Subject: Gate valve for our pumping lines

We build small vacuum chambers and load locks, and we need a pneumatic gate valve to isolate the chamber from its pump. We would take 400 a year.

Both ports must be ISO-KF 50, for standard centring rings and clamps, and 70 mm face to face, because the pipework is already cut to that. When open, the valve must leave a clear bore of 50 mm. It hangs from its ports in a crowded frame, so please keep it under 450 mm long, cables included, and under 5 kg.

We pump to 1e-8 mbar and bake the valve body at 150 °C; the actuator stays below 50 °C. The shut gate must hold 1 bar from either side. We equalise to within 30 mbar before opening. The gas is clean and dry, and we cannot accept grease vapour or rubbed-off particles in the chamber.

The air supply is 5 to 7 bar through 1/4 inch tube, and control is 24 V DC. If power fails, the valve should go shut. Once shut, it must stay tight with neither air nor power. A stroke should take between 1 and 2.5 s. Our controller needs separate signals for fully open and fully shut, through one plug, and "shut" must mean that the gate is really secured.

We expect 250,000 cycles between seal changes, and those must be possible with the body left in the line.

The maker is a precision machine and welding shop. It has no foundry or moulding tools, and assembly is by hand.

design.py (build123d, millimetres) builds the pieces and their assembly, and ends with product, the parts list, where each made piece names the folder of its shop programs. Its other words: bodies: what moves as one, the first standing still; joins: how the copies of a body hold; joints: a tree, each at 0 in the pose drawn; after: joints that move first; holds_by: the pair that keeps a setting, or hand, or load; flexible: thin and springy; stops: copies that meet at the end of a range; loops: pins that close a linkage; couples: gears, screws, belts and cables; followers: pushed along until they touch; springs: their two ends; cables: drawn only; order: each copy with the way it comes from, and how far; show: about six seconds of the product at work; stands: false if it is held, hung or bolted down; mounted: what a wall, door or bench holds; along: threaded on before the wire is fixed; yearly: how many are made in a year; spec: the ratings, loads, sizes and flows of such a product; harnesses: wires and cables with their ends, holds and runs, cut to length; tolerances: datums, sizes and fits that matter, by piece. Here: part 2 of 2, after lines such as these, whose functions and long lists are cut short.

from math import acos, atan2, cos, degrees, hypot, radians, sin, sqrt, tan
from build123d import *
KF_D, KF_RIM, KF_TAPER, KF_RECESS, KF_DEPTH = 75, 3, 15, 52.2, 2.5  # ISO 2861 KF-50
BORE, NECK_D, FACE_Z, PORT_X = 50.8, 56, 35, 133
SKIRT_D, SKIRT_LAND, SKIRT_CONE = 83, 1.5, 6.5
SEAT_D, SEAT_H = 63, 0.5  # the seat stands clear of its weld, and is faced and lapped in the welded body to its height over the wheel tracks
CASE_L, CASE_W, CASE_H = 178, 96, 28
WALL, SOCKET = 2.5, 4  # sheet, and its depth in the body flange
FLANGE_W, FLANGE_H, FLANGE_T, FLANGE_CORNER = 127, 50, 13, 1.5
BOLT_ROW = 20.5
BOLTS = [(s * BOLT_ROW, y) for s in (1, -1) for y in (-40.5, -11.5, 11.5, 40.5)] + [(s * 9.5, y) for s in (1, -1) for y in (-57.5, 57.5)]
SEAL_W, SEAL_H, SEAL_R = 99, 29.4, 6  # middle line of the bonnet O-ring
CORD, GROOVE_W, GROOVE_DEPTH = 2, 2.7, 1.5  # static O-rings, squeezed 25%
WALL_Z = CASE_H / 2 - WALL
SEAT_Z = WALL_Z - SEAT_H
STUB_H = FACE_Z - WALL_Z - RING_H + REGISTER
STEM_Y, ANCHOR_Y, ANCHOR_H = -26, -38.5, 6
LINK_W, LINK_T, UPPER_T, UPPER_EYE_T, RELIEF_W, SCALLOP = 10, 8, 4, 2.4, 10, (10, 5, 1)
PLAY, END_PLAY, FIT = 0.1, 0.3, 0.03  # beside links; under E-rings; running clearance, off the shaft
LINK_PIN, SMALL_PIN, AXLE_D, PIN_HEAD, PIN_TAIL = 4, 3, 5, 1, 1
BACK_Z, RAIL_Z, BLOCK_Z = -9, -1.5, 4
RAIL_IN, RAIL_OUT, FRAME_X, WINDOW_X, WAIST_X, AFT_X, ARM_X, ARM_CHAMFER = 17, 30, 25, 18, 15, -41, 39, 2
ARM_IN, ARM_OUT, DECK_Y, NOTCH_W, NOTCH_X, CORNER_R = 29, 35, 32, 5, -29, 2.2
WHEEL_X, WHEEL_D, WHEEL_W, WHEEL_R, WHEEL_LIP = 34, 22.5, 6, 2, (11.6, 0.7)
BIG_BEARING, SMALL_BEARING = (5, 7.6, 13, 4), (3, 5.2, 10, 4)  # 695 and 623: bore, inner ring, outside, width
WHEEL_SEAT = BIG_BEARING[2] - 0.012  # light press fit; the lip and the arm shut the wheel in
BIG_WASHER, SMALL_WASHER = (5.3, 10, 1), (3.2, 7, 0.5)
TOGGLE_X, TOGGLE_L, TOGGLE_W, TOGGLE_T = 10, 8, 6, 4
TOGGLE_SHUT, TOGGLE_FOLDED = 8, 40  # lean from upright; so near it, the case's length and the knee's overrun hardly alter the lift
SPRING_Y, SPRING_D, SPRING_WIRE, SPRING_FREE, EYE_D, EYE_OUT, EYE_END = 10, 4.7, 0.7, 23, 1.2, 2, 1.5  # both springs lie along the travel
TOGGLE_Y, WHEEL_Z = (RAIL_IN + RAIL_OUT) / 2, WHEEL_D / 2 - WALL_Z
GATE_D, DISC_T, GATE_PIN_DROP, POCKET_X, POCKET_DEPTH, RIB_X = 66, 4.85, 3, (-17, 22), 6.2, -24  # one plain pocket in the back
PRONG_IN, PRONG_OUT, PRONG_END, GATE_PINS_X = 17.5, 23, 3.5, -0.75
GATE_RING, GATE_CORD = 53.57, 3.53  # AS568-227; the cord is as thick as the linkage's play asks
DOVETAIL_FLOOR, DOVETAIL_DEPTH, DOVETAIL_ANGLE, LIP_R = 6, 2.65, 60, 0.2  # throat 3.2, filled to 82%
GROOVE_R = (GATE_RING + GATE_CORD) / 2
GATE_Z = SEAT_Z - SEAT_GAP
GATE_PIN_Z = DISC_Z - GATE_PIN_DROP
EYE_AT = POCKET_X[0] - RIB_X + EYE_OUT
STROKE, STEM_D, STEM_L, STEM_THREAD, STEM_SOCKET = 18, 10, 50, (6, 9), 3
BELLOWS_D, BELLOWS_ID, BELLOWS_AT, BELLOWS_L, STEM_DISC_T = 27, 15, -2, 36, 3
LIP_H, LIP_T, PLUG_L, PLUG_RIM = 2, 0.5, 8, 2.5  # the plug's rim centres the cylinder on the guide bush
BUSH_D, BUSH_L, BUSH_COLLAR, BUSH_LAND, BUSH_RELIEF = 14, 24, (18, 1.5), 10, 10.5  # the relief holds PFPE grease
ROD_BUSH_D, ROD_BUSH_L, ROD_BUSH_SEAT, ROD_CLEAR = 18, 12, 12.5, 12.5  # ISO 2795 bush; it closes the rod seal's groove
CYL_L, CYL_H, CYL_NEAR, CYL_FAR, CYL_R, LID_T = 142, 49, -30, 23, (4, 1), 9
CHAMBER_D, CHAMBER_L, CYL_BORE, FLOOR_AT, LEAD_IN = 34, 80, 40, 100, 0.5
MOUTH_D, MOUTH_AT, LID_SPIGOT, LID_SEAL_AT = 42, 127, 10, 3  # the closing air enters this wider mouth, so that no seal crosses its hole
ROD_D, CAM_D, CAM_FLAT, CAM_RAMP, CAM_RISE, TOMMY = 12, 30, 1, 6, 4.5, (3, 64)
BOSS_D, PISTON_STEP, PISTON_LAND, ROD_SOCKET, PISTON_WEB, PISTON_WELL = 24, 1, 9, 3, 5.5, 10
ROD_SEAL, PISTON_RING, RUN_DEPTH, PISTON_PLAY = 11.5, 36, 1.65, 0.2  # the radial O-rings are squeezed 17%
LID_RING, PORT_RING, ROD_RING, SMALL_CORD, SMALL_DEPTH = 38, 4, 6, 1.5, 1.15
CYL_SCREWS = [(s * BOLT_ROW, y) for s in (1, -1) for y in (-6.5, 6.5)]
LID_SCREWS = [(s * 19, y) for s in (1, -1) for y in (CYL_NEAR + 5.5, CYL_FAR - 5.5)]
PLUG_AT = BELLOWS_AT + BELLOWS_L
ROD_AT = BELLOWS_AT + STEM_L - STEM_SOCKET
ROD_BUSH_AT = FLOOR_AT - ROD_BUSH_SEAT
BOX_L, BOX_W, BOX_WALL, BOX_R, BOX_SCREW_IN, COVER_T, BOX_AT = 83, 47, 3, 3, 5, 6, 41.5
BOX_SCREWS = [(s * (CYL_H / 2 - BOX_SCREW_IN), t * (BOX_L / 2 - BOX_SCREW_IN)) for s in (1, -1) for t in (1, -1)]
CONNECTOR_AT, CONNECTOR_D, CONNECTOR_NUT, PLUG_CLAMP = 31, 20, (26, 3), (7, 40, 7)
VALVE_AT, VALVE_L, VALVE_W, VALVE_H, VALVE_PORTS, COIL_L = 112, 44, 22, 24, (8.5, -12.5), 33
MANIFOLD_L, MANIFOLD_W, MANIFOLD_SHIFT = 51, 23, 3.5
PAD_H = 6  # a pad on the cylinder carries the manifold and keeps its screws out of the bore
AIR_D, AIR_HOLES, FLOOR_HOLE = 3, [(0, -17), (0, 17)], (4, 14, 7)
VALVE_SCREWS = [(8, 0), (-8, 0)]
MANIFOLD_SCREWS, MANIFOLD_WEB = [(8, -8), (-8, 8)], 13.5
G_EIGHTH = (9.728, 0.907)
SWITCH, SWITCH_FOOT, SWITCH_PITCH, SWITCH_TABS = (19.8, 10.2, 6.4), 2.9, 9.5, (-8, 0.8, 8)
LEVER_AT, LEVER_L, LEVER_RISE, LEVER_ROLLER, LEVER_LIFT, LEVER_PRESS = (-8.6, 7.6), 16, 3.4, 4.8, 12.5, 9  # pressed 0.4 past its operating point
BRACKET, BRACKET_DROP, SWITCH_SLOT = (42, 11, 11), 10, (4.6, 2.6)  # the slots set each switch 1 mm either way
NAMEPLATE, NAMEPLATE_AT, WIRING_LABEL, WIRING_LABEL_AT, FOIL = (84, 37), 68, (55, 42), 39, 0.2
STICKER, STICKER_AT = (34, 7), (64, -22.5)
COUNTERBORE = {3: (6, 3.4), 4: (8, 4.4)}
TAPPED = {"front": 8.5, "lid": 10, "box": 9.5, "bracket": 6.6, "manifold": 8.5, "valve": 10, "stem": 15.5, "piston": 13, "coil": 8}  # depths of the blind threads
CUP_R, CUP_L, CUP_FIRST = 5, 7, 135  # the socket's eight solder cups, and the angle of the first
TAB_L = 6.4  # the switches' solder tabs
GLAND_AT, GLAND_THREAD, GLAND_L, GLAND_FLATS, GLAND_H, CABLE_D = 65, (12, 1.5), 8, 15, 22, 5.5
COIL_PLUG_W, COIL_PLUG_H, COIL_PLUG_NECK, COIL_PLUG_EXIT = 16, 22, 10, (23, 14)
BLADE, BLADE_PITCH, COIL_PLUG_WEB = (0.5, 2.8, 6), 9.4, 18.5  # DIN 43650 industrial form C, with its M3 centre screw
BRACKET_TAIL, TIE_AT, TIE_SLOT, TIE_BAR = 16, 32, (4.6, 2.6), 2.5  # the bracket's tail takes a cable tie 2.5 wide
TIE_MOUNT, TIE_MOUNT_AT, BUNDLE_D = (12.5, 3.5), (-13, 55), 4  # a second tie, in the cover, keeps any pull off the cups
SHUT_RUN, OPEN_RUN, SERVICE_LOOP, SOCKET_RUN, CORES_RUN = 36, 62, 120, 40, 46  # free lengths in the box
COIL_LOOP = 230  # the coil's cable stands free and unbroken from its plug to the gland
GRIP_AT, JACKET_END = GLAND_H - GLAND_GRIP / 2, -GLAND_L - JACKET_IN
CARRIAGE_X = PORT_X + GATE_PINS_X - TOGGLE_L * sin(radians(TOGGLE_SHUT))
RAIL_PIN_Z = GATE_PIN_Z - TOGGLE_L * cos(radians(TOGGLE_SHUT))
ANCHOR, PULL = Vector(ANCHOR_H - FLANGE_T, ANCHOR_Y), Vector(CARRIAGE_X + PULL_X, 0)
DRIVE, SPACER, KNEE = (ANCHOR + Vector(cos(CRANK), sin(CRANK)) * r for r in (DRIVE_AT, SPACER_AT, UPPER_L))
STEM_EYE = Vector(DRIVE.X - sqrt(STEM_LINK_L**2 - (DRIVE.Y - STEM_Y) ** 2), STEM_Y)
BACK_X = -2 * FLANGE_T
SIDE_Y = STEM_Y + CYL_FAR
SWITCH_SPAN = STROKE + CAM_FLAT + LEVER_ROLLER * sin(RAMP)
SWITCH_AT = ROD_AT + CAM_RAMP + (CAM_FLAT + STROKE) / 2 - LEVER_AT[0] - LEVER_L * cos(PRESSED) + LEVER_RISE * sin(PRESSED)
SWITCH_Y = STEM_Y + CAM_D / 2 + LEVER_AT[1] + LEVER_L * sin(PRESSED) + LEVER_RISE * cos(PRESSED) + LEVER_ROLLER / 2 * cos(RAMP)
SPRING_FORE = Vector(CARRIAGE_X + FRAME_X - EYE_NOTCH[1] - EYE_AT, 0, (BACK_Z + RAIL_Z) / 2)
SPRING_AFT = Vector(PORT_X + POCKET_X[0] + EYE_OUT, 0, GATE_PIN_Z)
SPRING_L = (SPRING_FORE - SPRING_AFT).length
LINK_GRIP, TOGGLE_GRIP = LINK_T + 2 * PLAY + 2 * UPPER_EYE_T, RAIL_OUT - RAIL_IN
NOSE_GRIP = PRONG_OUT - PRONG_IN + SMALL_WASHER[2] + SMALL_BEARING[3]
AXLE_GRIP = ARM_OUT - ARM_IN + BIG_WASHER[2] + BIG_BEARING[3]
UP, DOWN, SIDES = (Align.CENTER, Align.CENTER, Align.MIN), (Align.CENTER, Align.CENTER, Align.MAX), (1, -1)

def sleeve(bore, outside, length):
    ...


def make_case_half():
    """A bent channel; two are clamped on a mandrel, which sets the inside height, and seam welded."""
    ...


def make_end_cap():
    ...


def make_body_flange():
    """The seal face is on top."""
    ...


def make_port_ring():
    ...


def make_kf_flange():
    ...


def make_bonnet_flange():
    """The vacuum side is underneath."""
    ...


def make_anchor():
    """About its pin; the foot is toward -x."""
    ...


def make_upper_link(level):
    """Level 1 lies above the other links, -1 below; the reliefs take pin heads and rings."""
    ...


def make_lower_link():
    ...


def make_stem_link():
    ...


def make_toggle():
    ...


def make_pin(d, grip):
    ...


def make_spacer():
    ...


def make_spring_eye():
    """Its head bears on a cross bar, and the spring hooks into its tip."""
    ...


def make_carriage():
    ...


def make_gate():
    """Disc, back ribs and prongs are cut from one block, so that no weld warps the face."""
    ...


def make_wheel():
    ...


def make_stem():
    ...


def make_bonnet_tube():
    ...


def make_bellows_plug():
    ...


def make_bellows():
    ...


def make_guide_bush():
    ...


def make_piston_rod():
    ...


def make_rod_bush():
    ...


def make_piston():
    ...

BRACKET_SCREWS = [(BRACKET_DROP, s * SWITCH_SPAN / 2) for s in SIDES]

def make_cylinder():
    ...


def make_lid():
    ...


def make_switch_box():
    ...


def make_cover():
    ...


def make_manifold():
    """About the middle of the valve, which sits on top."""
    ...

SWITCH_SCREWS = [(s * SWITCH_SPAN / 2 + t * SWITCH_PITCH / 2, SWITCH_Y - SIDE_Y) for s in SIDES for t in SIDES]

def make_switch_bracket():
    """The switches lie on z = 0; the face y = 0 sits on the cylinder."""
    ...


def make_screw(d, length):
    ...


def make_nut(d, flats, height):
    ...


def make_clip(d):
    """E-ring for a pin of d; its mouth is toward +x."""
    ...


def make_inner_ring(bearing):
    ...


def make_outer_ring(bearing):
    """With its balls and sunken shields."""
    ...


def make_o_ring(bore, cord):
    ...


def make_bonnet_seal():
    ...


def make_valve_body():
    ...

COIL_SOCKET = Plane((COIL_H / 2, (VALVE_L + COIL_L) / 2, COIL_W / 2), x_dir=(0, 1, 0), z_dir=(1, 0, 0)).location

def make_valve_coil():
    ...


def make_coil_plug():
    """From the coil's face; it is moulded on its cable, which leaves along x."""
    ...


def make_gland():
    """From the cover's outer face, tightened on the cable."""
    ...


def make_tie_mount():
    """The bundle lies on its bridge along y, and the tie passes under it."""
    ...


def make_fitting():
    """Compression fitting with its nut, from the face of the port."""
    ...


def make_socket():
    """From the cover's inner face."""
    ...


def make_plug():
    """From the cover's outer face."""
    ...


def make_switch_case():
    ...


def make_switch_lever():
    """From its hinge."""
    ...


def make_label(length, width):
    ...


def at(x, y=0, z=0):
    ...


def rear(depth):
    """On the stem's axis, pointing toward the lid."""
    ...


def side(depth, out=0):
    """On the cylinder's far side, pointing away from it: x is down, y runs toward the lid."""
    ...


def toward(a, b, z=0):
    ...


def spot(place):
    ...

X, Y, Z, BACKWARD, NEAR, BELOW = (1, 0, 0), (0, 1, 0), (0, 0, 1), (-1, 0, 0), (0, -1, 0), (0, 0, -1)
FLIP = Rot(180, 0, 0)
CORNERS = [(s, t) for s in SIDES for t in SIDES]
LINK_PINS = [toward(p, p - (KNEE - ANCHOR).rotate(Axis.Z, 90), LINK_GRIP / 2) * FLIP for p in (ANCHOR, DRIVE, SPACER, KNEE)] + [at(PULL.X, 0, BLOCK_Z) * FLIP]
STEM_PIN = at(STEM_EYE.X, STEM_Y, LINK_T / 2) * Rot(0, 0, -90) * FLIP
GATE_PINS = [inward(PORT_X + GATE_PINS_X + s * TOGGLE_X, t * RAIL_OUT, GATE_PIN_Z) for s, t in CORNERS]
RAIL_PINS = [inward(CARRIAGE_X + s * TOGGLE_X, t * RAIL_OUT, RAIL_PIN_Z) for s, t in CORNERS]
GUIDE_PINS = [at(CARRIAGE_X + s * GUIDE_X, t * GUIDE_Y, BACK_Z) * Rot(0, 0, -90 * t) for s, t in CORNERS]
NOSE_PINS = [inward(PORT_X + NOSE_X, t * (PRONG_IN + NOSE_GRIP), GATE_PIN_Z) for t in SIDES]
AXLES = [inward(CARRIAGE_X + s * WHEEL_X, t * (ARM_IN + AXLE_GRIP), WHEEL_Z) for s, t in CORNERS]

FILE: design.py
SMALL_PINS, ROLLERS = GATE_PINS + RAIL_PINS + GUIDE_PINS, GUIDE_PINS + NOSE_PINS
SPRING_ENDS = [(at(SPRING_FORE.X, t * SPRING_Y, SPRING_FORE.Z), at(SPRING_AFT.X, t * SPRING_Y, SPRING_AFT.Z)) for t in SIDES]
SWITCHES = [at(BACK_X - SWITCH_AT + s * SWITCH_SPAN / 2, SWITCH_Y) * Rot(0, 0, 180) for s in SIDES]
LEVERS = [place * Pos(*LEVER_AT) * Rot(0, 0, LEVER_LIFT - press) for place, press in zip(SWITCHES, (LEVER_PRESS, 0))]
FLANGE, VALVE, OUTSIDE = at(0) * Rot(0, -90, 0), side(VALVE_AT, PAD_H + MANIFOLD_W), side(CONNECTOR_AT, BOX_W + COVER_T) * Rot(0, 0, 180)
MANIFOLD, BRACKET_PLACE = side(VALVE_AT, PAD_H), at(BACK_X - SWITCH_AT, SIDE_Y, -SWITCH[2] / 2)
SOCKET_PLACE, GLAND, COIL_PLUG = side(CONNECTOR_AT, BOX_W), side(GLAND_AT, BOX_W + COVER_T) * Rot(0, 0, 90), VALVE * COIL_SOCKET
MOUNT_PLACE = side(TIE_MOUNT_AT[1], BOX_W) * Pos(TIE_MOUNT_AT[0], 0) * FLIP

if __name__ == "__main__":
    case_half, port_ring, kf_flange, toggle, wheel, eye = make_case_half(), make_port_ring(), make_kf_flange(), make_toggle(), make_wheel(), make_spring_eye()
    link_pin, small_pin, nose_pin, axle = make_pin(LINK_PIN, LINK_GRIP), make_pin(SMALL_PIN, TOGGLE_GRIP), make_pin(SMALL_PIN, NOSE_GRIP), make_pin(AXLE_D, AXLE_GRIP)
    big_clip, small_clip, spring = make_clip(LINK_PIN), make_clip(SMALL_PIN), sleeve(SPRING_D - 2 * SPRING_WIRE, SPRING_D, SPRING_L)
    big_clips = [(p, LINK_GRIP) for p in LINK_PINS] + [(STEM_PIN, LINK_T)] + [(p, AXLE_GRIP) for p in AXLES]
    small_clips = [(p, TOGGLE_GRIP) for p in SMALL_PINS] + [(p, NOSE_GRIP) for p in NOSE_PINS]
    assembly = Compound(children=[
        *[at(0) * turn * case_half for turn in (Pos(), FLIP)],  # Case half
        *[at(PORT_X) * turn * Pos(0, 0, WALL_Z) * port_ring for turn in (Pos(), FLIP)],  # Port ring
        *[at(PORT_X) * turn * Pos(0, 0, FACE_Z - STUB_H) * kf_flange for turn in (Pos(), FLIP)],  # KF flange
        at(CASE_L) * Rot(0, 90, 0) * make_end_cap(),  # End cap-1
        FLANGE * make_body_flange(),  # Body flange-1
        FLANGE * Pos(0, 0, FLANGE_T - GROOVE_DEPTH / 2) * make_bonnet_seal(),  # Bonnet O-ring-1
        FLANGE * Pos(0, 0, FLANGE_T) * make_bonnet_flange(),  # Bonnet flange-1
        *[FLANGE * Pos(x, y) * FLIP * make_screw(5, 25) for x, y in BOLTS],  # Bonnet screw
        at(ANCHOR.X, ANCHOR_Y) * make_anchor(),  # Anchor-1
        rear(BELLOWS_AT) * make_bonnet_tube(),  # Bonnet tube-1
        rear(PLUG_AT) * make_bellows_plug(),  # Bellows plug-1
        rear(BELLOWS_AT) * make_bellows(),  # Bellows-1
        rear(BELLOWS_AT) * make_stem(),  # Stem-1
        rear(PLUG_AT + PLUG_L) * make_guide_bush(),  # Guide bush-1
        rear(ROD_AT) * make_piston_rod(),  # Piston rod-1
        rear(ROD_BUSH_AT - GROOVE_W / 2) * make_o_ring(ROD_SEAL, CORD),  # Rod O-ring-1
        rear(ROD_BUSH_AT) * make_rod_bush(),  # Rod bush-1
        rear(0) * make_cylinder(),  # Cylinder-1
        *[rear(COUNTERBORE[3][1] - FLANGE_T) * Pos(x, y) * FLIP * make_screw(3, 16) for x, y in CYL_SCREWS],  # Cylinder screw
        rear(FLOOR_AT) * make_piston(),  # Piston-1
        rear(FLOOR_AT + PISTON_STEP + PISTON_LAND / 2) * make_o_ring(PISTON_RING, CORD),  # Piston O-ring-1
        rear(FLOOR_AT + ROD_SOCKET + SMALL_DEPTH / 2) * make_o_ring(ROD_RING, SMALL_CORD),  # Piston screw O-ring-1
        rear(FLOOR_AT + ROD_SOCKET + PISTON_WEB) * make_screw(5, 16),  # Piston screw-1
        rear(CYL_L) * make_lid(),  # Lid-1
        rear(CYL_L - LID_SEAL_AT - GROOVE_W / 2) * make_o_ring(LID_RING, CORD),  # Lid O-ring-1
        *[rear(CYL_L + LID_T - COUNTERBORE[4][1]) * Pos(x, y) * make_screw(4, 12) for x, y in LID_SCREWS],  # Lid screw
        toward(STEM_EYE, DRIVE) * make_stem_link(),  # Stem link-1
        toward(ANCHOR, KNEE, (LINK_T + UPPER_T) / 2 + PLAY) * make_upper_link(1),  # Upper link top-1
        toward(ANCHOR, KNEE, -(LINK_T + UPPER_T) / 2 - PLAY) * make_upper_link(-1),  # Upper link bottom-1
        at(SPACER.X, SPACER.Y, -LINK_T / 2 - PLAY) * make_spacer(),  # Link spacer-1
        toward(KNEE, PULL) * make_lower_link(),  # Lower link-1
        *[place * link_pin for place in LINK_PINS],  # Link pin
        STEM_PIN * make_pin(LINK_PIN, LINK_T),  # Stem pin-1
        at(CARRIAGE_X) * make_carriage(),  # Carriage-1
        at(PORT_X) * make_gate(),  # Gate-1
        at(PORT_X, 0, (SEAT_Z + GATE_Z - DOVETAIL_DEPTH) / 2) * make_o_ring(GATE_RING, GATE_CORD),  # Gate O-ring-1
        *[at(CARRIAGE_X + s * TOGGLE_X, t * TOGGLE_Y, RAIL_PIN_Z) * Rot(90, 0, 90 - TOGGLE_SHUT) * toggle for s, t in CORNERS],  # Toggle
        *[place * small_pin for place in SMALL_PINS],  # Carriage pin
        *[place * nose_pin for place in NOSE_PINS],  # Nose pin
        *[place * axle for place in AXLES],  # Wheel axle
        *[place * Pos(0, 0, BIG_BEARING[3] + WHEEL_LIP[1]) * FLIP * wheel for place in AXLES],  # Wheel
        *[place * make_inner_ring(BIG_BEARING) for place in AXLES],  # Wheel bearing inner
        *[place * make_outer_ring(BIG_BEARING) for place in AXLES],  # Wheel bearing outer
        *[place * Pos(0, 0, BIG_BEARING[3]) * sleeve(*BIG_WASHER) for place in AXLES],  # Wheel washer
        *[place * make_inner_ring(SMALL_BEARING) for place in ROLLERS],  # Roller inner
        *[place * make_outer_ring(SMALL_BEARING) for place in ROLLERS],  # Roller outer
        *[place * Pos(0, 0, SMALL_BEARING[3]) * sleeve(*SMALL_WASHER) for place in ROLLERS],  # Roller washer
        *[place * Pos(0, 0, grip + END_PLAY) * big_clip for place, grip in big_clips],  # Large E-ring
        *[place * Pos(0, 0, grip + END_PLAY) * small_clip for place, grip in small_clips],  # Small E-ring
        *[at(SPRING_FORE.X + EYE_AT, t * SPRING_Y, SPRING_FORE.Z) * Rot(0, -90, 0) * eye for t in SIDES],  # Spring eye
        *[at(PORT_X + RIB_X, t * SPRING_Y, SPRING_AFT.Z) * Rot(0, 90, 0) * eye for t in SIDES],  # Spring eye
        *[Plane(a.position, z_dir=b.position - a.position).location * spring for a, b in SPRING_ENDS],  # Return spring
        BRACKET_PLACE * make_switch_bracket(),  # Switch bracket-1
        *[side(SWITCH_AT, BRACKET[1]) * Pos(x, y) * make_screw(3, 16) for x, y in BRACKET_SCREWS],  # Bracket screw
        *[place * make_switch_case() for place in SWITCHES],  # Microswitch
        *[place * make_switch_lever() for place in LEVERS],  # Microswitch lever
        *[BRACKET_PLACE * Pos(x, y, SWITCH[2]) * make_screw(2, 20) for x, y in SWITCH_SCREWS],  # Switch screw
        *[BRACKET_PLACE * Pos(x, y, -BRACKET[2]) * FLIP * make_nut(2, 4, 1.6) for x, y in SWITCH_SCREWS],  # Switch nut
        side(BOX_AT) * make_switch_box(),  # Switch box-1
        side(BOX_AT, BOX_W) * make_cover(),  # Cover-1
        *[side(BOX_AT, BOX_W + COVER_T) * Pos(x, y) * make_screw(4, 60) for x, y in BOX_SCREWS],  # Cover screw
        GLAND * make_gland(),  # Cable gland-1
        MOUNT_PLACE * make_tie_mount(),  # Tie mount-1
        SOCKET_PLACE * make_socket(),  # Connector socket-1
        OUTSIDE * make_nut(CONNECTOR_D, *CONNECTOR_NUT),  # Connector nut-1
        OUTSIDE * make_plug(),  # Connector plug-1
        *[OUTSIDE * Pos(PLUG_CLAMP[2], s * PLUG_CLAMP[0], PLUG_CLAMP[1]) * Rot(0, 90, 0) * make_screw(3, 10) for s in SIDES],  # Plug screw
        MANIFOLD * make_manifold(),  # Manifold-1
        *[MANIFOLD * Pos(x, y, out) * make_o_ring(PORT_RING, SMALL_CORD) for out in (SMALL_DEPTH / 2, MANIFOLD_W - SMALL_DEPTH / 2) for x, y in AIR_HOLES],  # Port O-ring
        *[MANIFOLD * Pos(x, y, MANIFOLD_WEB) * make_screw(3, 20) for x, y in MANIFOLD_SCREWS],  # Manifold screw
        VALVE * make_valve_body(),  # Solenoid valve-1
        VALVE * make_valve_coil(),  # Solenoid coil-1
        COIL_PLUG * make_coil_plug(),  # Coil plug-1
        COIL_PLUG * Pos(0, 0, COIL_PLUG_WEB) * make_screw(3, 25),  # Coil plug screw-1
        *[VALVE * Pos(x, y, VALVE_W) * make_screw(3, 30) for x, y in VALVE_SCREWS],  # Valve screw
        VALVE * Pos(-VALVE_H / 2, VALVE_PORTS[0], VALVE_W / 2) * Rot(0, -90, 0) * make_fitting(),  # Air fitting-1
        at(BACK_X - NAMEPLATE_AT, STEM_Y, CYL_H / 2) * make_label(*NAMEPLATE),  # Nameplate-1
        at(BACK_X - WIRING_LABEL_AT, SIDE_Y + BOX_W / 2, CYL_H / 2) * make_label(*WIRING_LABEL),  # Wiring label-1
        at(BACK_X - STICKER_AT[0], STEM_Y + STICKER_AT[1], CYL_H / 2) * make_label(*STICKER),  # Sticker-1
    ])


def made(name, material, finish):
    return {name: {"folder": name.lower().replace(" ", "_"), "material": material, "finish": finish}}


def thread(male, d, pitch, start, end):
    return {"male": male, "d": d, "pitch": pitch, "from": list(start), "to": list(end)}


def copies(name, *numbers):
    return [f"{name}-{n}" for n in numbers]


def put(names, way, travel):
    return {"put": [names] if isinstance(names, str) else names, "from": list(way), "travel": travel}


def way_of(place, *way):
    return [round(v, 4) for v in (place * Pos(*way)).position - place.position]


def pinned(pin, place, clip):
    """A pin goes in along its axis, and its ring is pushed on across it."""
    return [put(pin, way_of(place, 0, 0, -1), 18), put(clip, way_of(place, -1, 0, 0), 6)]


def bearing(name, n):
    return [f"{name} inner-{n}", f"{name} outer-{n}"]


def hinge(name, on, place, **more):
    return {"name": name, "type": "hinge", "on": on, "moves": name, "at": spot(place), "axis": way_of(place, 0, 0, 1), **more}


def soldered(copy, out, pins):
    """Wire ends on tabs or cups. Each joint gets a heat-shrink sleeve"""
    middle = sum((place.position for place in pins.values()), Vector()) / len(pins)
    return {"on": copy, "by": "solder", "at": list(middle), "out": out, "pins": {pin: spot(place) for pin, place in pins.items()}}


def tabs(n):
    return soldered(f"Microswitch-{n}", Y, {pole: SWITCHES[n - 1] * Pos(x, -SWITCH_FOOT - TAB_L) for pole, x in zip(("COM", "NO", "NC"), SWITCH_TABS)})


def cups(*pins):
    return soldered("Connector socket-1", NEAR, {str(n): SOCKET_PLACE * Rot(0, 0, CUP_FIRST + 45 * (n - 1)) * Pos(CUP_R, 0, -CUP_L) for n in pins})


STAINLESS, HARD_STEEL, BELLOWS_STEEL, SPRING_STEEL = "stainless steel 304", "stainless steel 17-4PH", "stainless steel 316L", "stainless spring steel 301"
ALUMINIUM, BRONZE, MAROON = "aluminium 6061-T6", "phosphor bronze", "#4a2f38 anodised aluminium"
FOUR, SIX = range(1, 5), range(1, 7)
FOLD, CARRIAGE_TRAVEL = TOGGLE_FOLDED - TOGGLE_SHUT, 66
SOLENOID = "solenoid valve 4/2, manifold mount, G1/8, 24 V DC 4.5 W, spring return, coil with DIN 43650 form C blades"
MICROSWITCH = "snap-action roller-lever switch SPDT 20 x 10 x 6.4, 5 A 250 V"
CONNECTOR = "circular connector, 8 pins, panel socket with flat, 250 V 5 A"  # carries 24 V only; its plug is supplied empty, for the user's cable
# Pins 1 to 6 of the socket; the coil is on 7 and 8
SWITCH_WIRES = [("shut", "COM", "black"), ("shut", "NO", "red"), ("shut", "NC", "orange"), ("open", "COM", "white"), ("open", "NO", "violet"), ("open", "NC", "grey")]
VOLTS, COIL_WATTS, SWITCH_AMPS = 24, 4.5, 5  # the wires bear the switches' full rating
# Bonnet screws go in with anti-seize, and the small screws of the actuator with thread lock; neither is listed
SCREWS = {"Bonnet screw": "M5x25", "Cylinder screw": "M3x16", "Piston screw": "M5x16", "Lid screw": "M4x12", "Bracket screw": "M3x16", "Switch screw": "M2x20",
          "Cover screw": "M4x60", "Plug screw": "M3x10", "Manifold screw": "M3x20", "Valve screw": "M3x30", "Coil plug screw": "M3x25"}
O_RINGS = {"Rod O-ring": "11.5x2", "Piston O-ring": "36x2", "Piston screw O-ring": "6x1.5", "Lid O-ring": "38x2", "Port O-ring": "4x1.5"}  # air side, fitted with PFPE grease
BRIGHT = ("Case half", "Port ring", "KF flange", "End cap", "Body flange", "Bonnet flange", "Anchor", "Bonnet tube", "Bellows plug", "Piston rod", "Stem link",
          "Link spacer", "Lower link", "Carriage", "Gate", "Toggle", "Spring eye")
HARD = ("Stem", "Upper link top", "Upper link bottom", "Link pin", "Stem pin", "Carriage pin", "Nose pin", "Wheel axle", "Wheel")  # cut from stock that is sold aged, H1150
BOUGHT_INSIDE = ("Gate O-ring", "Bonnet O-ring", "Wheel bearing inner", "Wheel bearing outer", "Roller inner", "Roller outer", "Wheel washer", "Roller washer",
                 "Large E-ring", "Small E-ring")
pieces = {}
for names, material, finish in ((BRIGHT, STAINLESS, "stainless steel"), (HARD, HARD_STEEL, "stainless steel"),
                                (("Cylinder", "Switch box", "Cover", "Manifold"), ALUMINIUM, MAROON), (("Lid",), ALUMINIUM, "#302c34 anodised aluminium"),
                                (("Piston", "Switch bracket"), ALUMINIUM, "aluminium"), (("Guide bush",), BRONZE, "bronze"),
                                (("Bellows",), BELLOWS_STEEL, "stainless steel"), (("Return spring",), SPRING_STEEL, "stainless steel")):
    for name in names:
        pieces |= made(name, material, finish)
pieces["Stem"]["threads"] = [thread(True, STEM_THREAD[0], 1, (0, 0, STEM_L + 2), (0, 0, STEM_L + STEM_THREAD[1]))]
pieces["Piston rod"]["threads"] = [thread(False, STEM_THREAD[0], 1, (0, 0, STEM_SOCKET), (0, 0, STEM_SOCKET + STEM_THREAD[1] + 2))]

product = {
    "name": "Pneumatic KF-50 vacuum gate valve",
    "yearly": 400,
    "pieces": {
        **pieces,
        **{name: {"bought": f"ISO4762 {size}", "material": "stainless steel 304", "finish": "stainless steel"} for name, size in SCREWS.items()},
        **{name: {"bought": f"ORING {size}", "material": "rubber FKM", "finish": "black rubber"} for name, size in O_RINGS.items()},
        "Bonnet O-ring": {"bought": "O-ring 76 x 2 FKM", "material": "rubber FKM", "finish": "black rubber", "grams": 1.4},
        "Gate O-ring": {"bought": f"O-ring {GATE_RING} x {GATE_CORD} FKM, 60 Shore A, vacuum grade", "material": "rubber FKM", "finish": "black rubber", "grams": 3.2},
        "Rod bush": {"bought": f"sintered bronze bush {ROD_D} x {ROD_BUSH_D} x {ROD_BUSH_L}", "material": "sintered bronze SINT-A50, oil-soaked", "finish": "bronze", "grams": 11},
        **{f"{name} {ring}": {"bought": f"BEARING {size}", "material": "stainless steel 440C, PFPE vacuum lubricant", "finish": "stainless steel"}  # the pins carry a film of it too
           for name, size in (("Wheel bearing", 695), ("Roller", 623)) for ring in ("inner", "outer")},
        **{name: {"bought": size, "material": "stainless steel 304", "finish": "stainless steel"}
           for name, size in (("Wheel washer", "ISO7089 M5"), ("Roller washer", "ISO7089 M3"), ("Switch nut", "ISO4032 M2"))},
        **{name: {"bought": size, "material": "stainless spring steel 301", "finish": "stainless steel", "flexible": True}
           for name, size in (("Large E-ring", "DIN6799 3.2"), ("Small E-ring", "DIN6799 2.3"))},
        "Microswitch": {"bought": MICROSWITCH, "material": "pbt", "finish": "black plastic", "grams": 1.6},
        "Microswitch lever": {"bought": MICROSWITCH, "material": "stainless steel 301", "finish": "stainless steel", "grams": 0.25},
        "Connector socket": {"bought": CONNECTOR, "material": "pa6", "finish": "black plastic", "grams": 10,
                             "threads": [thread(True, CONNECTOR_D, 1, (0, 0, 0), (0, 0, COVER_T + 12))]},
        "Connector nut": {"bought": "panel nut M20 x 1", "material": "pa6", "finish": "black plastic", "grams": 1,
                          "threads": [thread(False, CONNECTOR_D, 1, (0, 0, 0), (0, 0, CONNECTOR_NUT[1]))]},
        "Connector plug": {"bought": "circular cable plug, 8 pins, with cable clamp, 250 V 5 A", "material": "pa6", "finish": "black plastic", "grams": 16,
                           "threads": [thread(False, CONNECTOR_D, 1, (0, 0, 5), (0, 0, 12))] + [
                               thread(False, 3, 0.5, (PLUG_CLAMP[2], s * PLUG_CLAMP[0], PLUG_CLAMP[1]), (PLUG_CLAMP[2] - 12, s * PLUG_CLAMP[0], PLUG_CLAMP[1])) for s in SIDES]},
        "Solenoid valve": {"bought": SOLENOID, "material": "aluminium", "finish": "aluminium", "grams": 55,
                           "threads": [thread(False, *G_EIGHTH, (-VALVE_H / 2, y, VALVE_W / 2), (8 - VALVE_H / 2, y, VALVE_W / 2)) for y in VALVE_PORTS]},
        "Solenoid coil": {"bought": SOLENOID, "material": "pa6 over copper", "finish": "black plastic", "grams": 55,
                          "threads": [thread(False, 3, 0.5, spot(COIL_SOCKET), spot(COIL_SOCKET * Pos(0, 0, -TAPPED["coil"])))]},
        "Coil plug": {"bought": "valve plug DIN 43650 form C, 9.4 mm, 24 V, with gasket and surge suppressor, moulded on its cable", "material": "pa6", "finish": "black plastic", "grams": 9},
        "Cable gland": {"bought": "cable gland M12 x 1.5, cable 3.5 to 7 mm, nylon", "material": "pa6", "finish": "black plastic", "grams": 4,
                        "threads": [thread(True, *GLAND_THREAD, (0, 0, 0), (0, 0, -GLAND_L))]},
        "Tie mount": {"bought": "cable tie mount 12.5 x 12.5, nylon, with acrylic adhesive pad", "material": "pa6", "finish": "white plastic", "grams": 0.3},
        "Air fitting": {"bought": "compression fitting, R1/8 taper thread with sealant, 1/4 inch tube, 10 bar", "material": "brass", "finish": "nickel", "grams": 16,
                        "threads": [thread(True, *G_EIGHTH, (0, 0, 0), (0, 0, -6))]},
        **{name: {"bought": f"self-adhesive foil label {size[0]} x {size[1]}", "material": "aluminium", "finish": "dark grey paint", "grams": grams}
           for name, size, grams in (("Nameplate", NAMEPLATE, 1.5), ("Wiring label", WIRING_LABEL, 1.2), ("Sticker", STICKER, 0.13))},
    },
    "bodies": {
        "frame": ["Body flange-1"],
        "stem": ["Stem-1", "Piston rod-1", "Piston-1", "Piston O-ring-1", "Piston screw O-ring-1", "Piston screw-1"],
        "crank": ["Upper link top-1", "Upper link bottom-1", "Link spacer-1", *copies("Link pin", *FOUR), *copies("Large E-ring", *FOUR)],
        "stem link": ["Stem link-1", "Stem pin-1", "Large E-ring-6"],
        "lower link": ["Lower link-1"],
        "carriage": ["Carriage-1", "Link pin-5", *copies("Large E-ring", 5, 7, 8, 9, 10), *copies("Spring eye", 1, 2),
                     *[c for name in ("Carriage pin", "Small E-ring") for c in copies(name, *range(5, 13))],
                     *[c for name in ("Wheel axle", "Wheel bearing inner", "Wheel washer", "Roller inner", "Roller washer") for c in copies(name, *FOUR)]],
        "gate": ["Gate-1", "Gate O-ring-1", *copies("Carriage pin", *FOUR), *copies("Small E-ring", *FOUR, 13, 14), *copies("Nose pin", 1, 2),
                 *copies("Roller inner", 5, 6), *copies("Roller washer", 5, 6), *copies("Spring eye", 3, 4)],
        **{f"toggle {n}": [f"Toggle-{n}"] for n in FOUR},
        **{f"wheel {n}": [f"Wheel-{n}", f"Wheel bearing outer-{n}"] for n in FOUR},
        **{f"roller {n}": [f"Roller outer-{n}"] for n in SIX},
        **{f"lever {n}": [f"Microswitch lever-{n}"] for n in (1, 2)},
    },

    "joins": [
        ["Anchor-1", "Bonnet flange-1", "braze"],  # vacuum furnace, before any weld
        # TIG, helium tight: ports and the tube's foot from inside; seams, end cap and plug as butts melted right through, argon backed; the bellows by microplasma
        *[[a, b, "weld"] for n in (1, 2) for a, b in ((f"KF flange-{n}", f"Port ring-{n}"), (f"Port ring-{n}", f"Case half-{n}"),
                                                      (f"Case half-{n}", "Body flange-1"), (f"Case half-{n}", "End cap-1"))],
        ["Case half-1", "Case half-2", "weld"], ["Bonnet tube-1", "Bonnet flange-1", "weld"],
        ["Bellows plug-1", "Bonnet tube-1", "weld"], ["Bellows-1", "Bellows plug-1", "weld"],
        ["Stem-1", "Piston rod-1", "glue"], ["Piston screw-1", "Piston rod-1", "glue"],  # thread lock
        ["Guide bush-1", "Bellows plug-1", "press"], ["Rod bush-1", "Cylinder-1", "press"],
        *[[f"Wheel bearing outer-{n}", f"Wheel-{n}", "press"] for n in FOUR],
        ["Nameplate-1", "Cylinder-1", "glue"], ["Sticker-1", "Cylinder-1", "glue"], ["Wiring label-1", "Switch box-1", "glue"],
        ["Tie mount-1", "Cover-1", "glue"],  # its own acrylic adhesive, on the degreased face
    ],
    "joints": [
        {"name": "stroke", "type": "slide", "on": "frame", "moves": "stem", "at": spot(rear(PLUG_AT)), "axis": BACKWARD, "range": [0, STROKE], "holds_by": "load"},  # air; when shut, the knee too
        hinge("crank", "frame", at(ANCHOR.X, ANCHOR_Y), range=[0, 72]),
        hinge("stem link", "crank", at(DRIVE.X, DRIVE.Y), range=[-6, 11]),
        hinge("lower link", "crank", at(KNEE.X, KNEE.Y), range=[-138, 0]),
        {"name": "travel", "type": "slide", "on": "frame", "moves": "carriage", "at": spot(at(CARRIAGE_X)), "axis": BACKWARD, "range": [-0.5, CARRIAGE_TRAVEL + 0.5]},
        *[hinge(f"toggle {n}", "carriage", at(CARRIAGE_X + s * TOGGLE_X, t * TOGGLE_Y, RAIL_PIN_Z) * Rot(-90, 0, 0), range=[-3.5, FOLD]) for n, (s, t) in enumerate(CORNERS, 1)],
        hinge("gate", "toggle 1", at(PORT_X + GATE_PINS_X + TOGGLE_X, TOGGLE_Y, GATE_PIN_Z) * Rot(90, 0, 0), range=[-3.5, FOLD]),
        *[hinge(f"wheel {n}", "carriage", place) for n, place in enumerate(AXLES, 1)],
        *[hinge(f"roller {n}", "carriage" if n in FOUR else "gate", place) for n, place in enumerate(ROLLERS, 1)],
        *[hinge(f"lever {n}", "frame", place * FLIP, range=[-press, LEVER_LIFT - press]) for n, (place, press) in enumerate(zip(LEVERS, (LEVER_PRESS, 0)), 1)],
    ],
    "loops": [
        {"between": ["stem link", "stem"], "at": spot(at(STEM_EYE.X, STEM_Y)), "axis": Z},
        {"between": ["lower link", "carriage"], "at": spot(at(PULL.X)), "axis": Z},
    ],
    "couples": [{"follows": "gate", "drive": "toggle 1", "ratio": 1, "between": ["Carriage pin-3", "Toggle-3"]},
                *[{"follows": f"toggle {n}", "drive": "toggle 1", "ratio": 1, "between": [f"Toggle-{n}", f"Carriage pin-{n}"]} for n in (2, 3, 4)]],
    "followers": [{"joint": "toggle 1", "between": ["Roller outer-5", "End cap-1"], "toward": 1},
                  *[{"joint": f"lever {n}", "between": [f"Microswitch lever-{n}", "Piston rod-1"], "toward": -1} for n in (1, 2)]],
    "stops": [{"joint": "stroke", "at": 0, "between": ["Piston-1", "Cylinder-1"]}, {"joint": "stroke", "at": STROKE, "between": ["Piston-1", "Lid-1"]},
              {"joint": "toggle 1", "at": FOLD, "between": ["Gate-1", "Carriage-1"]}],
    "springs": [{"copy": "Bellows-1", "from": ["frame", spot(rear(PLUG_AT))], "to": ["stem", spot(rear(BELLOWS_AT))]},
                *[{"copy": f"Return spring-{n}", "from": ["carriage", spot(a)], "to": ["gate", spot(b)]} for n, (a, b) in enumerate(SPRING_ENDS, 1)]],
    "order": [
        put("Bonnet flange-1", Z, 30), put("Anchor-1", X, 10), put("Bonnet tube-1", BACKWARD, 10),
        {"group": "feedthrough", "steps": [put("Bellows plug-1", Z, 10), put("Bellows-1", X, 10), put("Stem-1", X, 65)]},
        put("@feedthrough", BACKWARD, 75), put("Guide bush-1", BACKWARD, 45), put("Piston rod-1", BACKWARD, 15),
        {"group": "cylinder", "steps": [put("Cylinder-1", Z, 10), put("Rod O-ring-1", BACKWARD, 60), put("Rod bush-1", BACKWARD, 60)]},
        put("@cylinder", BACKWARD, 110), put(copies("Cylinder screw", *FOUR), X, 22),
        {"group": "piston", "steps": [put("Piston-1", Z, 10), put("Piston O-ring-1", BACKWARD, 22), put("Piston screw O-ring-1", X, 6)]},
        put("@piston", BACKWARD, 45), put("Piston screw-1", BACKWARD, 55),
        {"group": "lid", "steps": [put("Lid-1", Z, 10), put("Lid O-ring-1", X, 10)]}, put("@lid", BACKWARD, 15), put(copies("Lid screw", *FOUR), BACKWARD, 20),
        put("Stem link-1", X, 15), *pinned("Stem pin-1", STEM_PIN, "Large E-ring-6"),
        put("Upper link bottom-1", BELOW, 25), put(["Link spacer-1", "Lower link-1"], Z, 20), put("Upper link top-1", Z, 25),
        *[step for n in FOUR for step in pinned(f"Link pin-{n}", LINK_PINS[n - 1], f"Large E-ring-{n}")],
        {"group": "carriage", "steps": [
            put("Gate-1", Z, 10), put("Gate O-ring-1", Z, 5), put(copies("Spring eye", 3, 4), BACKWARD, 14), put(copies("Toggle", *FOUR), BELOW, 12),
            *[step for n in FOUR for step in pinned(f"Carriage pin-{n}", GATE_PINS[n - 1], f"Small E-ring-{n}")],
            *[step for n, place in enumerate(NOSE_PINS, 1) for step in (
                put(f"Roller washer-{n + 4}", way_of(place, 0, 0, -1), 10), put(bearing("Roller", n + 4), way_of(place, 0, 0, -1), 10),
                *pinned(f"Nose pin-{n}", place, f"Small E-ring-{n + 12}"))],
            put("Carriage-1", BELOW, 20), put(copies("Spring eye", 1, 2), X, 20),
            *[step for n, place in enumerate(RAIL_PINS, 5) for step in pinned(f"Carriage pin-{n}", place, f"Small E-ring-{n}")],
            put(copies("Return spring", 1, 2), BELOW, 20),
            *[step for n, place in enumerate(GUIDE_PINS, 1) for step in (
                put(f"Roller washer-{n}", BELOW, 10), put(bearing("Roller", n), BELOW, 10), *pinned(f"Carriage pin-{n + 8}", place, f"Small E-ring-{n + 8}"))],
            *[step for n, place in enumerate(AXLES, 1) for step in (
                {"group": f"pressed wheel {n}", "steps": [put(f"Wheel-{n}", Z, 10), put(bearing("Wheel bearing", n), way_of(place, 0, 0, -1), 8)]},
                put(f"Wheel washer-{n}", way_of(place, 0, 0, -1), 15), put(f"@pressed wheel {n}", way_of(place, 0, 0, -1), 15),
                *pinned(f"Wheel axle-{n}", place, f"Large E-ring-{n + 6}"))]]},
        put("@carriage", X, 20), *pinned("Link pin-5", LINK_PINS[4], "Large E-ring-5"),
        {"group": "body", "steps": [
            put("Case half-1", Z, 10), put("Port ring-1", Z, 10), put("KF flange-1", Z, 10),
            {"group": "lower half", "steps": [put("Case half-2", Z, 10), put("Port ring-2", BELOW, 10), put("KF flange-2", BELOW, 10)]},
            put("@lower half", BELOW, 20), put("Body flange-1", BACKWARD, 10), put("End cap-1", X, 10), put("Bonnet O-ring-1", BACKWARD, 5)]},
        put("@body", X, 200),
        *[{"put": [f"Bonnet screw-{n}"], "path": [[28, 0, 0], [0, 0, 2 * x] if abs(x) == BOLT_ROW else [0, y / 2, 0]]} for n, (x, y) in enumerate(BOLTS, 1)],
        {"group": "switches", "steps": [put("Switch bracket-1", Z, 10), *[put([f"Microswitch-{n}", f"Microswitch lever-{n}"], Z, 10) for n in (1, 2)],
                                        put(copies("Switch screw", *FOUR), Z, 25), put(copies("Switch nut", *FOUR), BELOW, 6)]},
        put("@switches", Y, 20), put(copies("Bracket screw", 1, 2), Y, 25), put("Switch box-1", Y, 70),
        {"group": "cover", "steps": [put("Cover-1", Y, 10), put("Connector socket-1", NEAR, 25), put("Connector nut-1", Y, 15),
                                     put("Tie mount-1", NEAR, 10), put("Cable gland-1", Y, 15)]},
        put("@cover", Y, 25), put(copies("Cover screw", *FOUR), Y, 65), put("Connector plug-1", Y, 15), put(copies("Plug screw", 1, 2), Z, 15),
        put(copies("Port O-ring", 1, 2), Y, 5), put("Manifold-1", Y, 20), put(copies("Manifold screw", 1, 2), Y, 40), put(copies("Port O-ring", 3, 4), Y, 5),
        put(["Solenoid valve-1", "Solenoid coil-1"], Y, 20), put(copies("Valve screw", 1, 2), Y, 35), put("Air fitting-1", Z, 15),
        put("Coil plug-1", BELOW, 10), put("Coil plug screw-1", BELOW, 30),
        put(["Nameplate-1", "Wiring label-1", "Sticker-1"], Z, 5),
    ],
    "show": [{"move": {"stroke": to}, "seconds": 1.5, "steady": True} for to in (STROKE / 4, STROKE, STROKE / 4, 0)],
    "harnesses": [
        # Soldered to the switches and tied on the bench. The loop between the two ties lets the cover lie beside the box
        {"name": "Position switches", "after": "Switch nut-4",
         "ends": {"shut": tabs(1), "open": tabs(2), "socket": cups(*SIX)},
         "holds": {"bracket": {"tie": "Switch bracket-1", "at": spot(BRACKET_PLACE * Pos(TIE_AT, BRACKET[1] + BUNDLE_D / 2, -BRACKET[2] / 2)), "along": X},
                   "cover": {"tie": "Tie mount-1", "at": spot(MOUNT_PLACE * Pos(0, 0, TIE_MOUNT[1] + BUNDLE_D / 2)), "along": X}},
         "runs": [{"via": ["shut", SHUT_RUN, [-63, 21, 33], "bracket"], "dressed": True},  # both are bent clear of the bracket's screws and of the levers' window
                  {"via": ["open", OPEN_RUN, [-82, 23, 35], [-62, 24, 32], "bracket"], "dressed": True},
                  {"via": ["bracket", SERVICE_LOOP, [-36, 12, 36], [-48, 15, 46], [-86, 17, 47], [-98, 28, 48], "cover"], "cover": "braid"},
                  ["cover", SOCKET_RUN, [-64, 27, 42], "socket"]],
         "wires": [[f"{end.upper()}_{pole}", f"{end}.{pole}", f"socket.{pin}", f"AWG22 PTFE {colour}", SWITCH_AMPS] for pin, (end, pole, colour) in enumerate(SWITCH_WIRES, 1)]},
        # The cable's free end goes through the gland and is soldered while the cover is on the bench; its plug goes on the coil last
        {"name": "Solenoid", "after": "Cable gland-1",
         "ends": {"coil": {"on": "Solenoid coil-1", "drawn": "Coil plug-1", "by": "mould", "at": spot(COIL_PLUG * Pos(COIL_PLUG_EXIT[0], 0, COIL_PLUG_EXIT[1])), "out": BACKWARD,
                           "after": "Coil plug-1"},
                  "jacket": {"by": "strip", "at": spot(GLAND * Pos(0, 0, JACKET_END)), "along": NEAR},
                  "socket": cups(7, 8)},
         "holds": {"gland": {"by": "Cable gland-1", "at": spot(GLAND * Pos(0, 0, GRIP_AT)), "along": NEAR}},
         "runs": [["coil", COIL_LOOP, [-218, 60, 10], [-205, 100, 14], [-175, 112, 18], [-125, 106, 28], "gland"],
                  ["gland", GRIP_AT - JACKET_END, "jacket", CORES_RUN, [-76, 30, 25], "socket"]],
         "cables": [{"kind": "2x0.5 PVC cable", "d": CABLE_D, "from": "coil", "to": "jacket",
                     "cores": [["COIL+", "1", "1", "brown", COIL_WATTS / VOLTS], ["COIL-", "2", "2", "blue", COIL_WATTS / VOLTS]]}],
         "wires": [["COIL+", "jacket.1", "socket.7", "0.5 mm2 brown", COIL_WATTS / VOLTS], ["COIL-", "jacket.2", "socket.8", "0.5 mm2 blue", COIL_WATTS / VOLTS]]},
    ],
    "spec": {
        "mates": [[f"KF flange-{n}", "KF50 flange", spot(at(PORT_X, 0, s * FACE_Z)), [0, 0, s]] for n, s in enumerate(SIDES, 1)] + [["Solenoid valve-1", "G1/8"]],
        "vacuum": [f"{name}-1" for name in (*BRIGHT, *HARD, *BOUGHT_INSIDE, "Bellows", "Return spring") if name != "Piston rod"],
        "mbar": 1e-8, "bake_c": 150, "range_c": [5, 50], "volts": VOLTS, "watts": COIL_WATTS, "bar": 5.5,  # only the body is baked
        "flows": [{"of": "vacuum", "bar": 1, "in": spot(at(PORT_X, 0, FACE_Z - 3)), "out": spot(at(PORT_X, 0, 3 - FACE_Z)),
                   "open": {"stroke": STROKE, "travel": CARRIAGE_TRAVEL}, "shut": {"stroke": 0, "travel": 0}, "bore": BORE},
                  *[{"of": "air", "bar": 5.5, "in": spot(MANIFOLD * Pos(0, along, MANIFOLD_W / 2)), "out": spot(rear(depth) * Pos(BOSS_D / 2 + 3, 0)),
                     "open": {"stroke": STROKE / 2}} for (_, along), depth in zip(AIR_HOLES, (FLOOR_AT + 3, CYL_L - LID_SPIGOT - 3))]],
        "loads": [{"in": "Cylinder-1", "bar": 8.3}, {"on": "Gate-1", "newtons": 1050, "way": BELOW}],  # top air pressure; an aged seal squeezed to the metal, with 1 bar behind it
        # The piston gives 515 N at 4.1 bar. It rolls the carriage with 20 N; standing the toggles up against the seal and 1 bar takes 1100 N mm, up to 460 N at the piston
        "work": [{"drive": "stroke", "by": "fluid", "out": out, "travel": travel, "newtons": load, "rated": 515}
                 for out, travel, load in (("travel", CARRIAGE_TRAVEL, 20), ("toggle 1", FOLD, 1100))],
    },
    "tolerances": {
        # The seat's place is gauged in the welded body, from the tracks on which the wheels stand
        "Port ring": {"datums": [[SKIRT_D / 2 - 2, 0, WALL]], "features": [{"at": [GROOVE_R, 0, -SEAT_H], "place": 0.04, "ra": 0.4}]},
        "KF flange": {"datums": [[BORE / 2 + 1, 0, 0]], "features": [{"at": [KF_D / 2 - 7, 0, STUB_H], "place": 0.1, "ra": 0.8}]},
        "Body flange": {"datums": [[BOLT_ROW, 0, FLANGE_T]], "features": [{"at": [SEAL_H / 2, 0, FLANGE_T - GROOVE_DEPTH], "place": 0.05, "ra": 0.8}]},
        "Bonnet flange": {"datums": [[BOLT_ROW, 0, FLANGE_T]], "features": [{"at": [SEAL_H / 2, 0, 0], "place": 0.05, "ra": 0.4}]},
        "Gate": {"datums": [[0, 0, GATE_Z]],
                 "features": [{"at": [GROOVE_R, 0, GATE_Z - DOVETAIL_DEPTH], "place": 0.03, "ra": 0.8},
                              *[{"at": [GATE_PINS_X + s * TOGGLE_X, t * (RAIL_OUT - 2), GATE_PIN_Z], "size": "H7", "position": 0.05} for s, t in CORNERS]]},
        "Carriage": {"datums": [[FRAME_X - 3, 0, BACK_Z]],
                     "features": [{"at": [s * x, t * y, z], "size": "H7", "position": 0.05} for s, t in CORNERS
                                  for x, y, z in ((TOGGLE_X, RAIL_OUT - 2, RAIL_PIN_Z), (WHEEL_X, ARM_OUT - 2, WHEEL_Z))]},
        "Toggle": {"datums": [[TOGGLE_L / 2, 0, TOGGLE_T / 2], [-SMALL_PIN / 2, 0, 0]], "features": [{"at": [TOGGLE_L, 0, 0], "size": "H7", "position": 0.04}]},
        "Wheel": {"datums": [[WHEEL_SEAT / 2 - 0.3, 0, WHEEL_LIP[1]]],
                  "features": [{"at": [WHEEL_SEAT / 2, 0, WHEEL_W / 2], "size": "JS6", "ra": 0.8}, {"at": [WHEEL_D / 2, 0, WHEEL_W / 2], "size": "js7"}]},
        "Guide bush": {"datums": [[BUSH_D / 2 + 1, 0, 0]], "features": [{"at": [(BUSH_D + FIT) / 2, 0, -PLUG_L / 2], "size": "js6"}]},
        "Bellows plug": {"datums": [[BUSH_D / 2 + 1, 0, PLUG_L]], "features": [{"at": [BUSH_D / 2, 0, PLUG_L / 2], "size": "JS6"}]},
        "Piston rod": {"datums": [[STEM_D / 2 + 2, 0, 0]], "features": [{"at": [ROD_D / 2 - FIT, 0, ROD_BUSH_AT - ROD_AT], "size": "js7", "ra": 0.4}]},
        "Cylinder": {"general": "ISO 2768-mK", "datums": [[0, CYL_NEAR + 4, 0]],
                     "features": [{"at": [CYL_BORE / 2, 0, FLOOR_AT + STROKE], "size": "H8", "ra": 0.4}, {"at": [ROD_BUSH_D / 2, 0, FLOOR_AT - 6], "size": "H7"},
                                  {"at": [CHAMBER_D / 2, 0, PLUG_AT + PLUG_L], "size": "H8"}]},
    },
    "stands": False,
    "mounted": ["KF flange-1", "KF flange-2"],
}
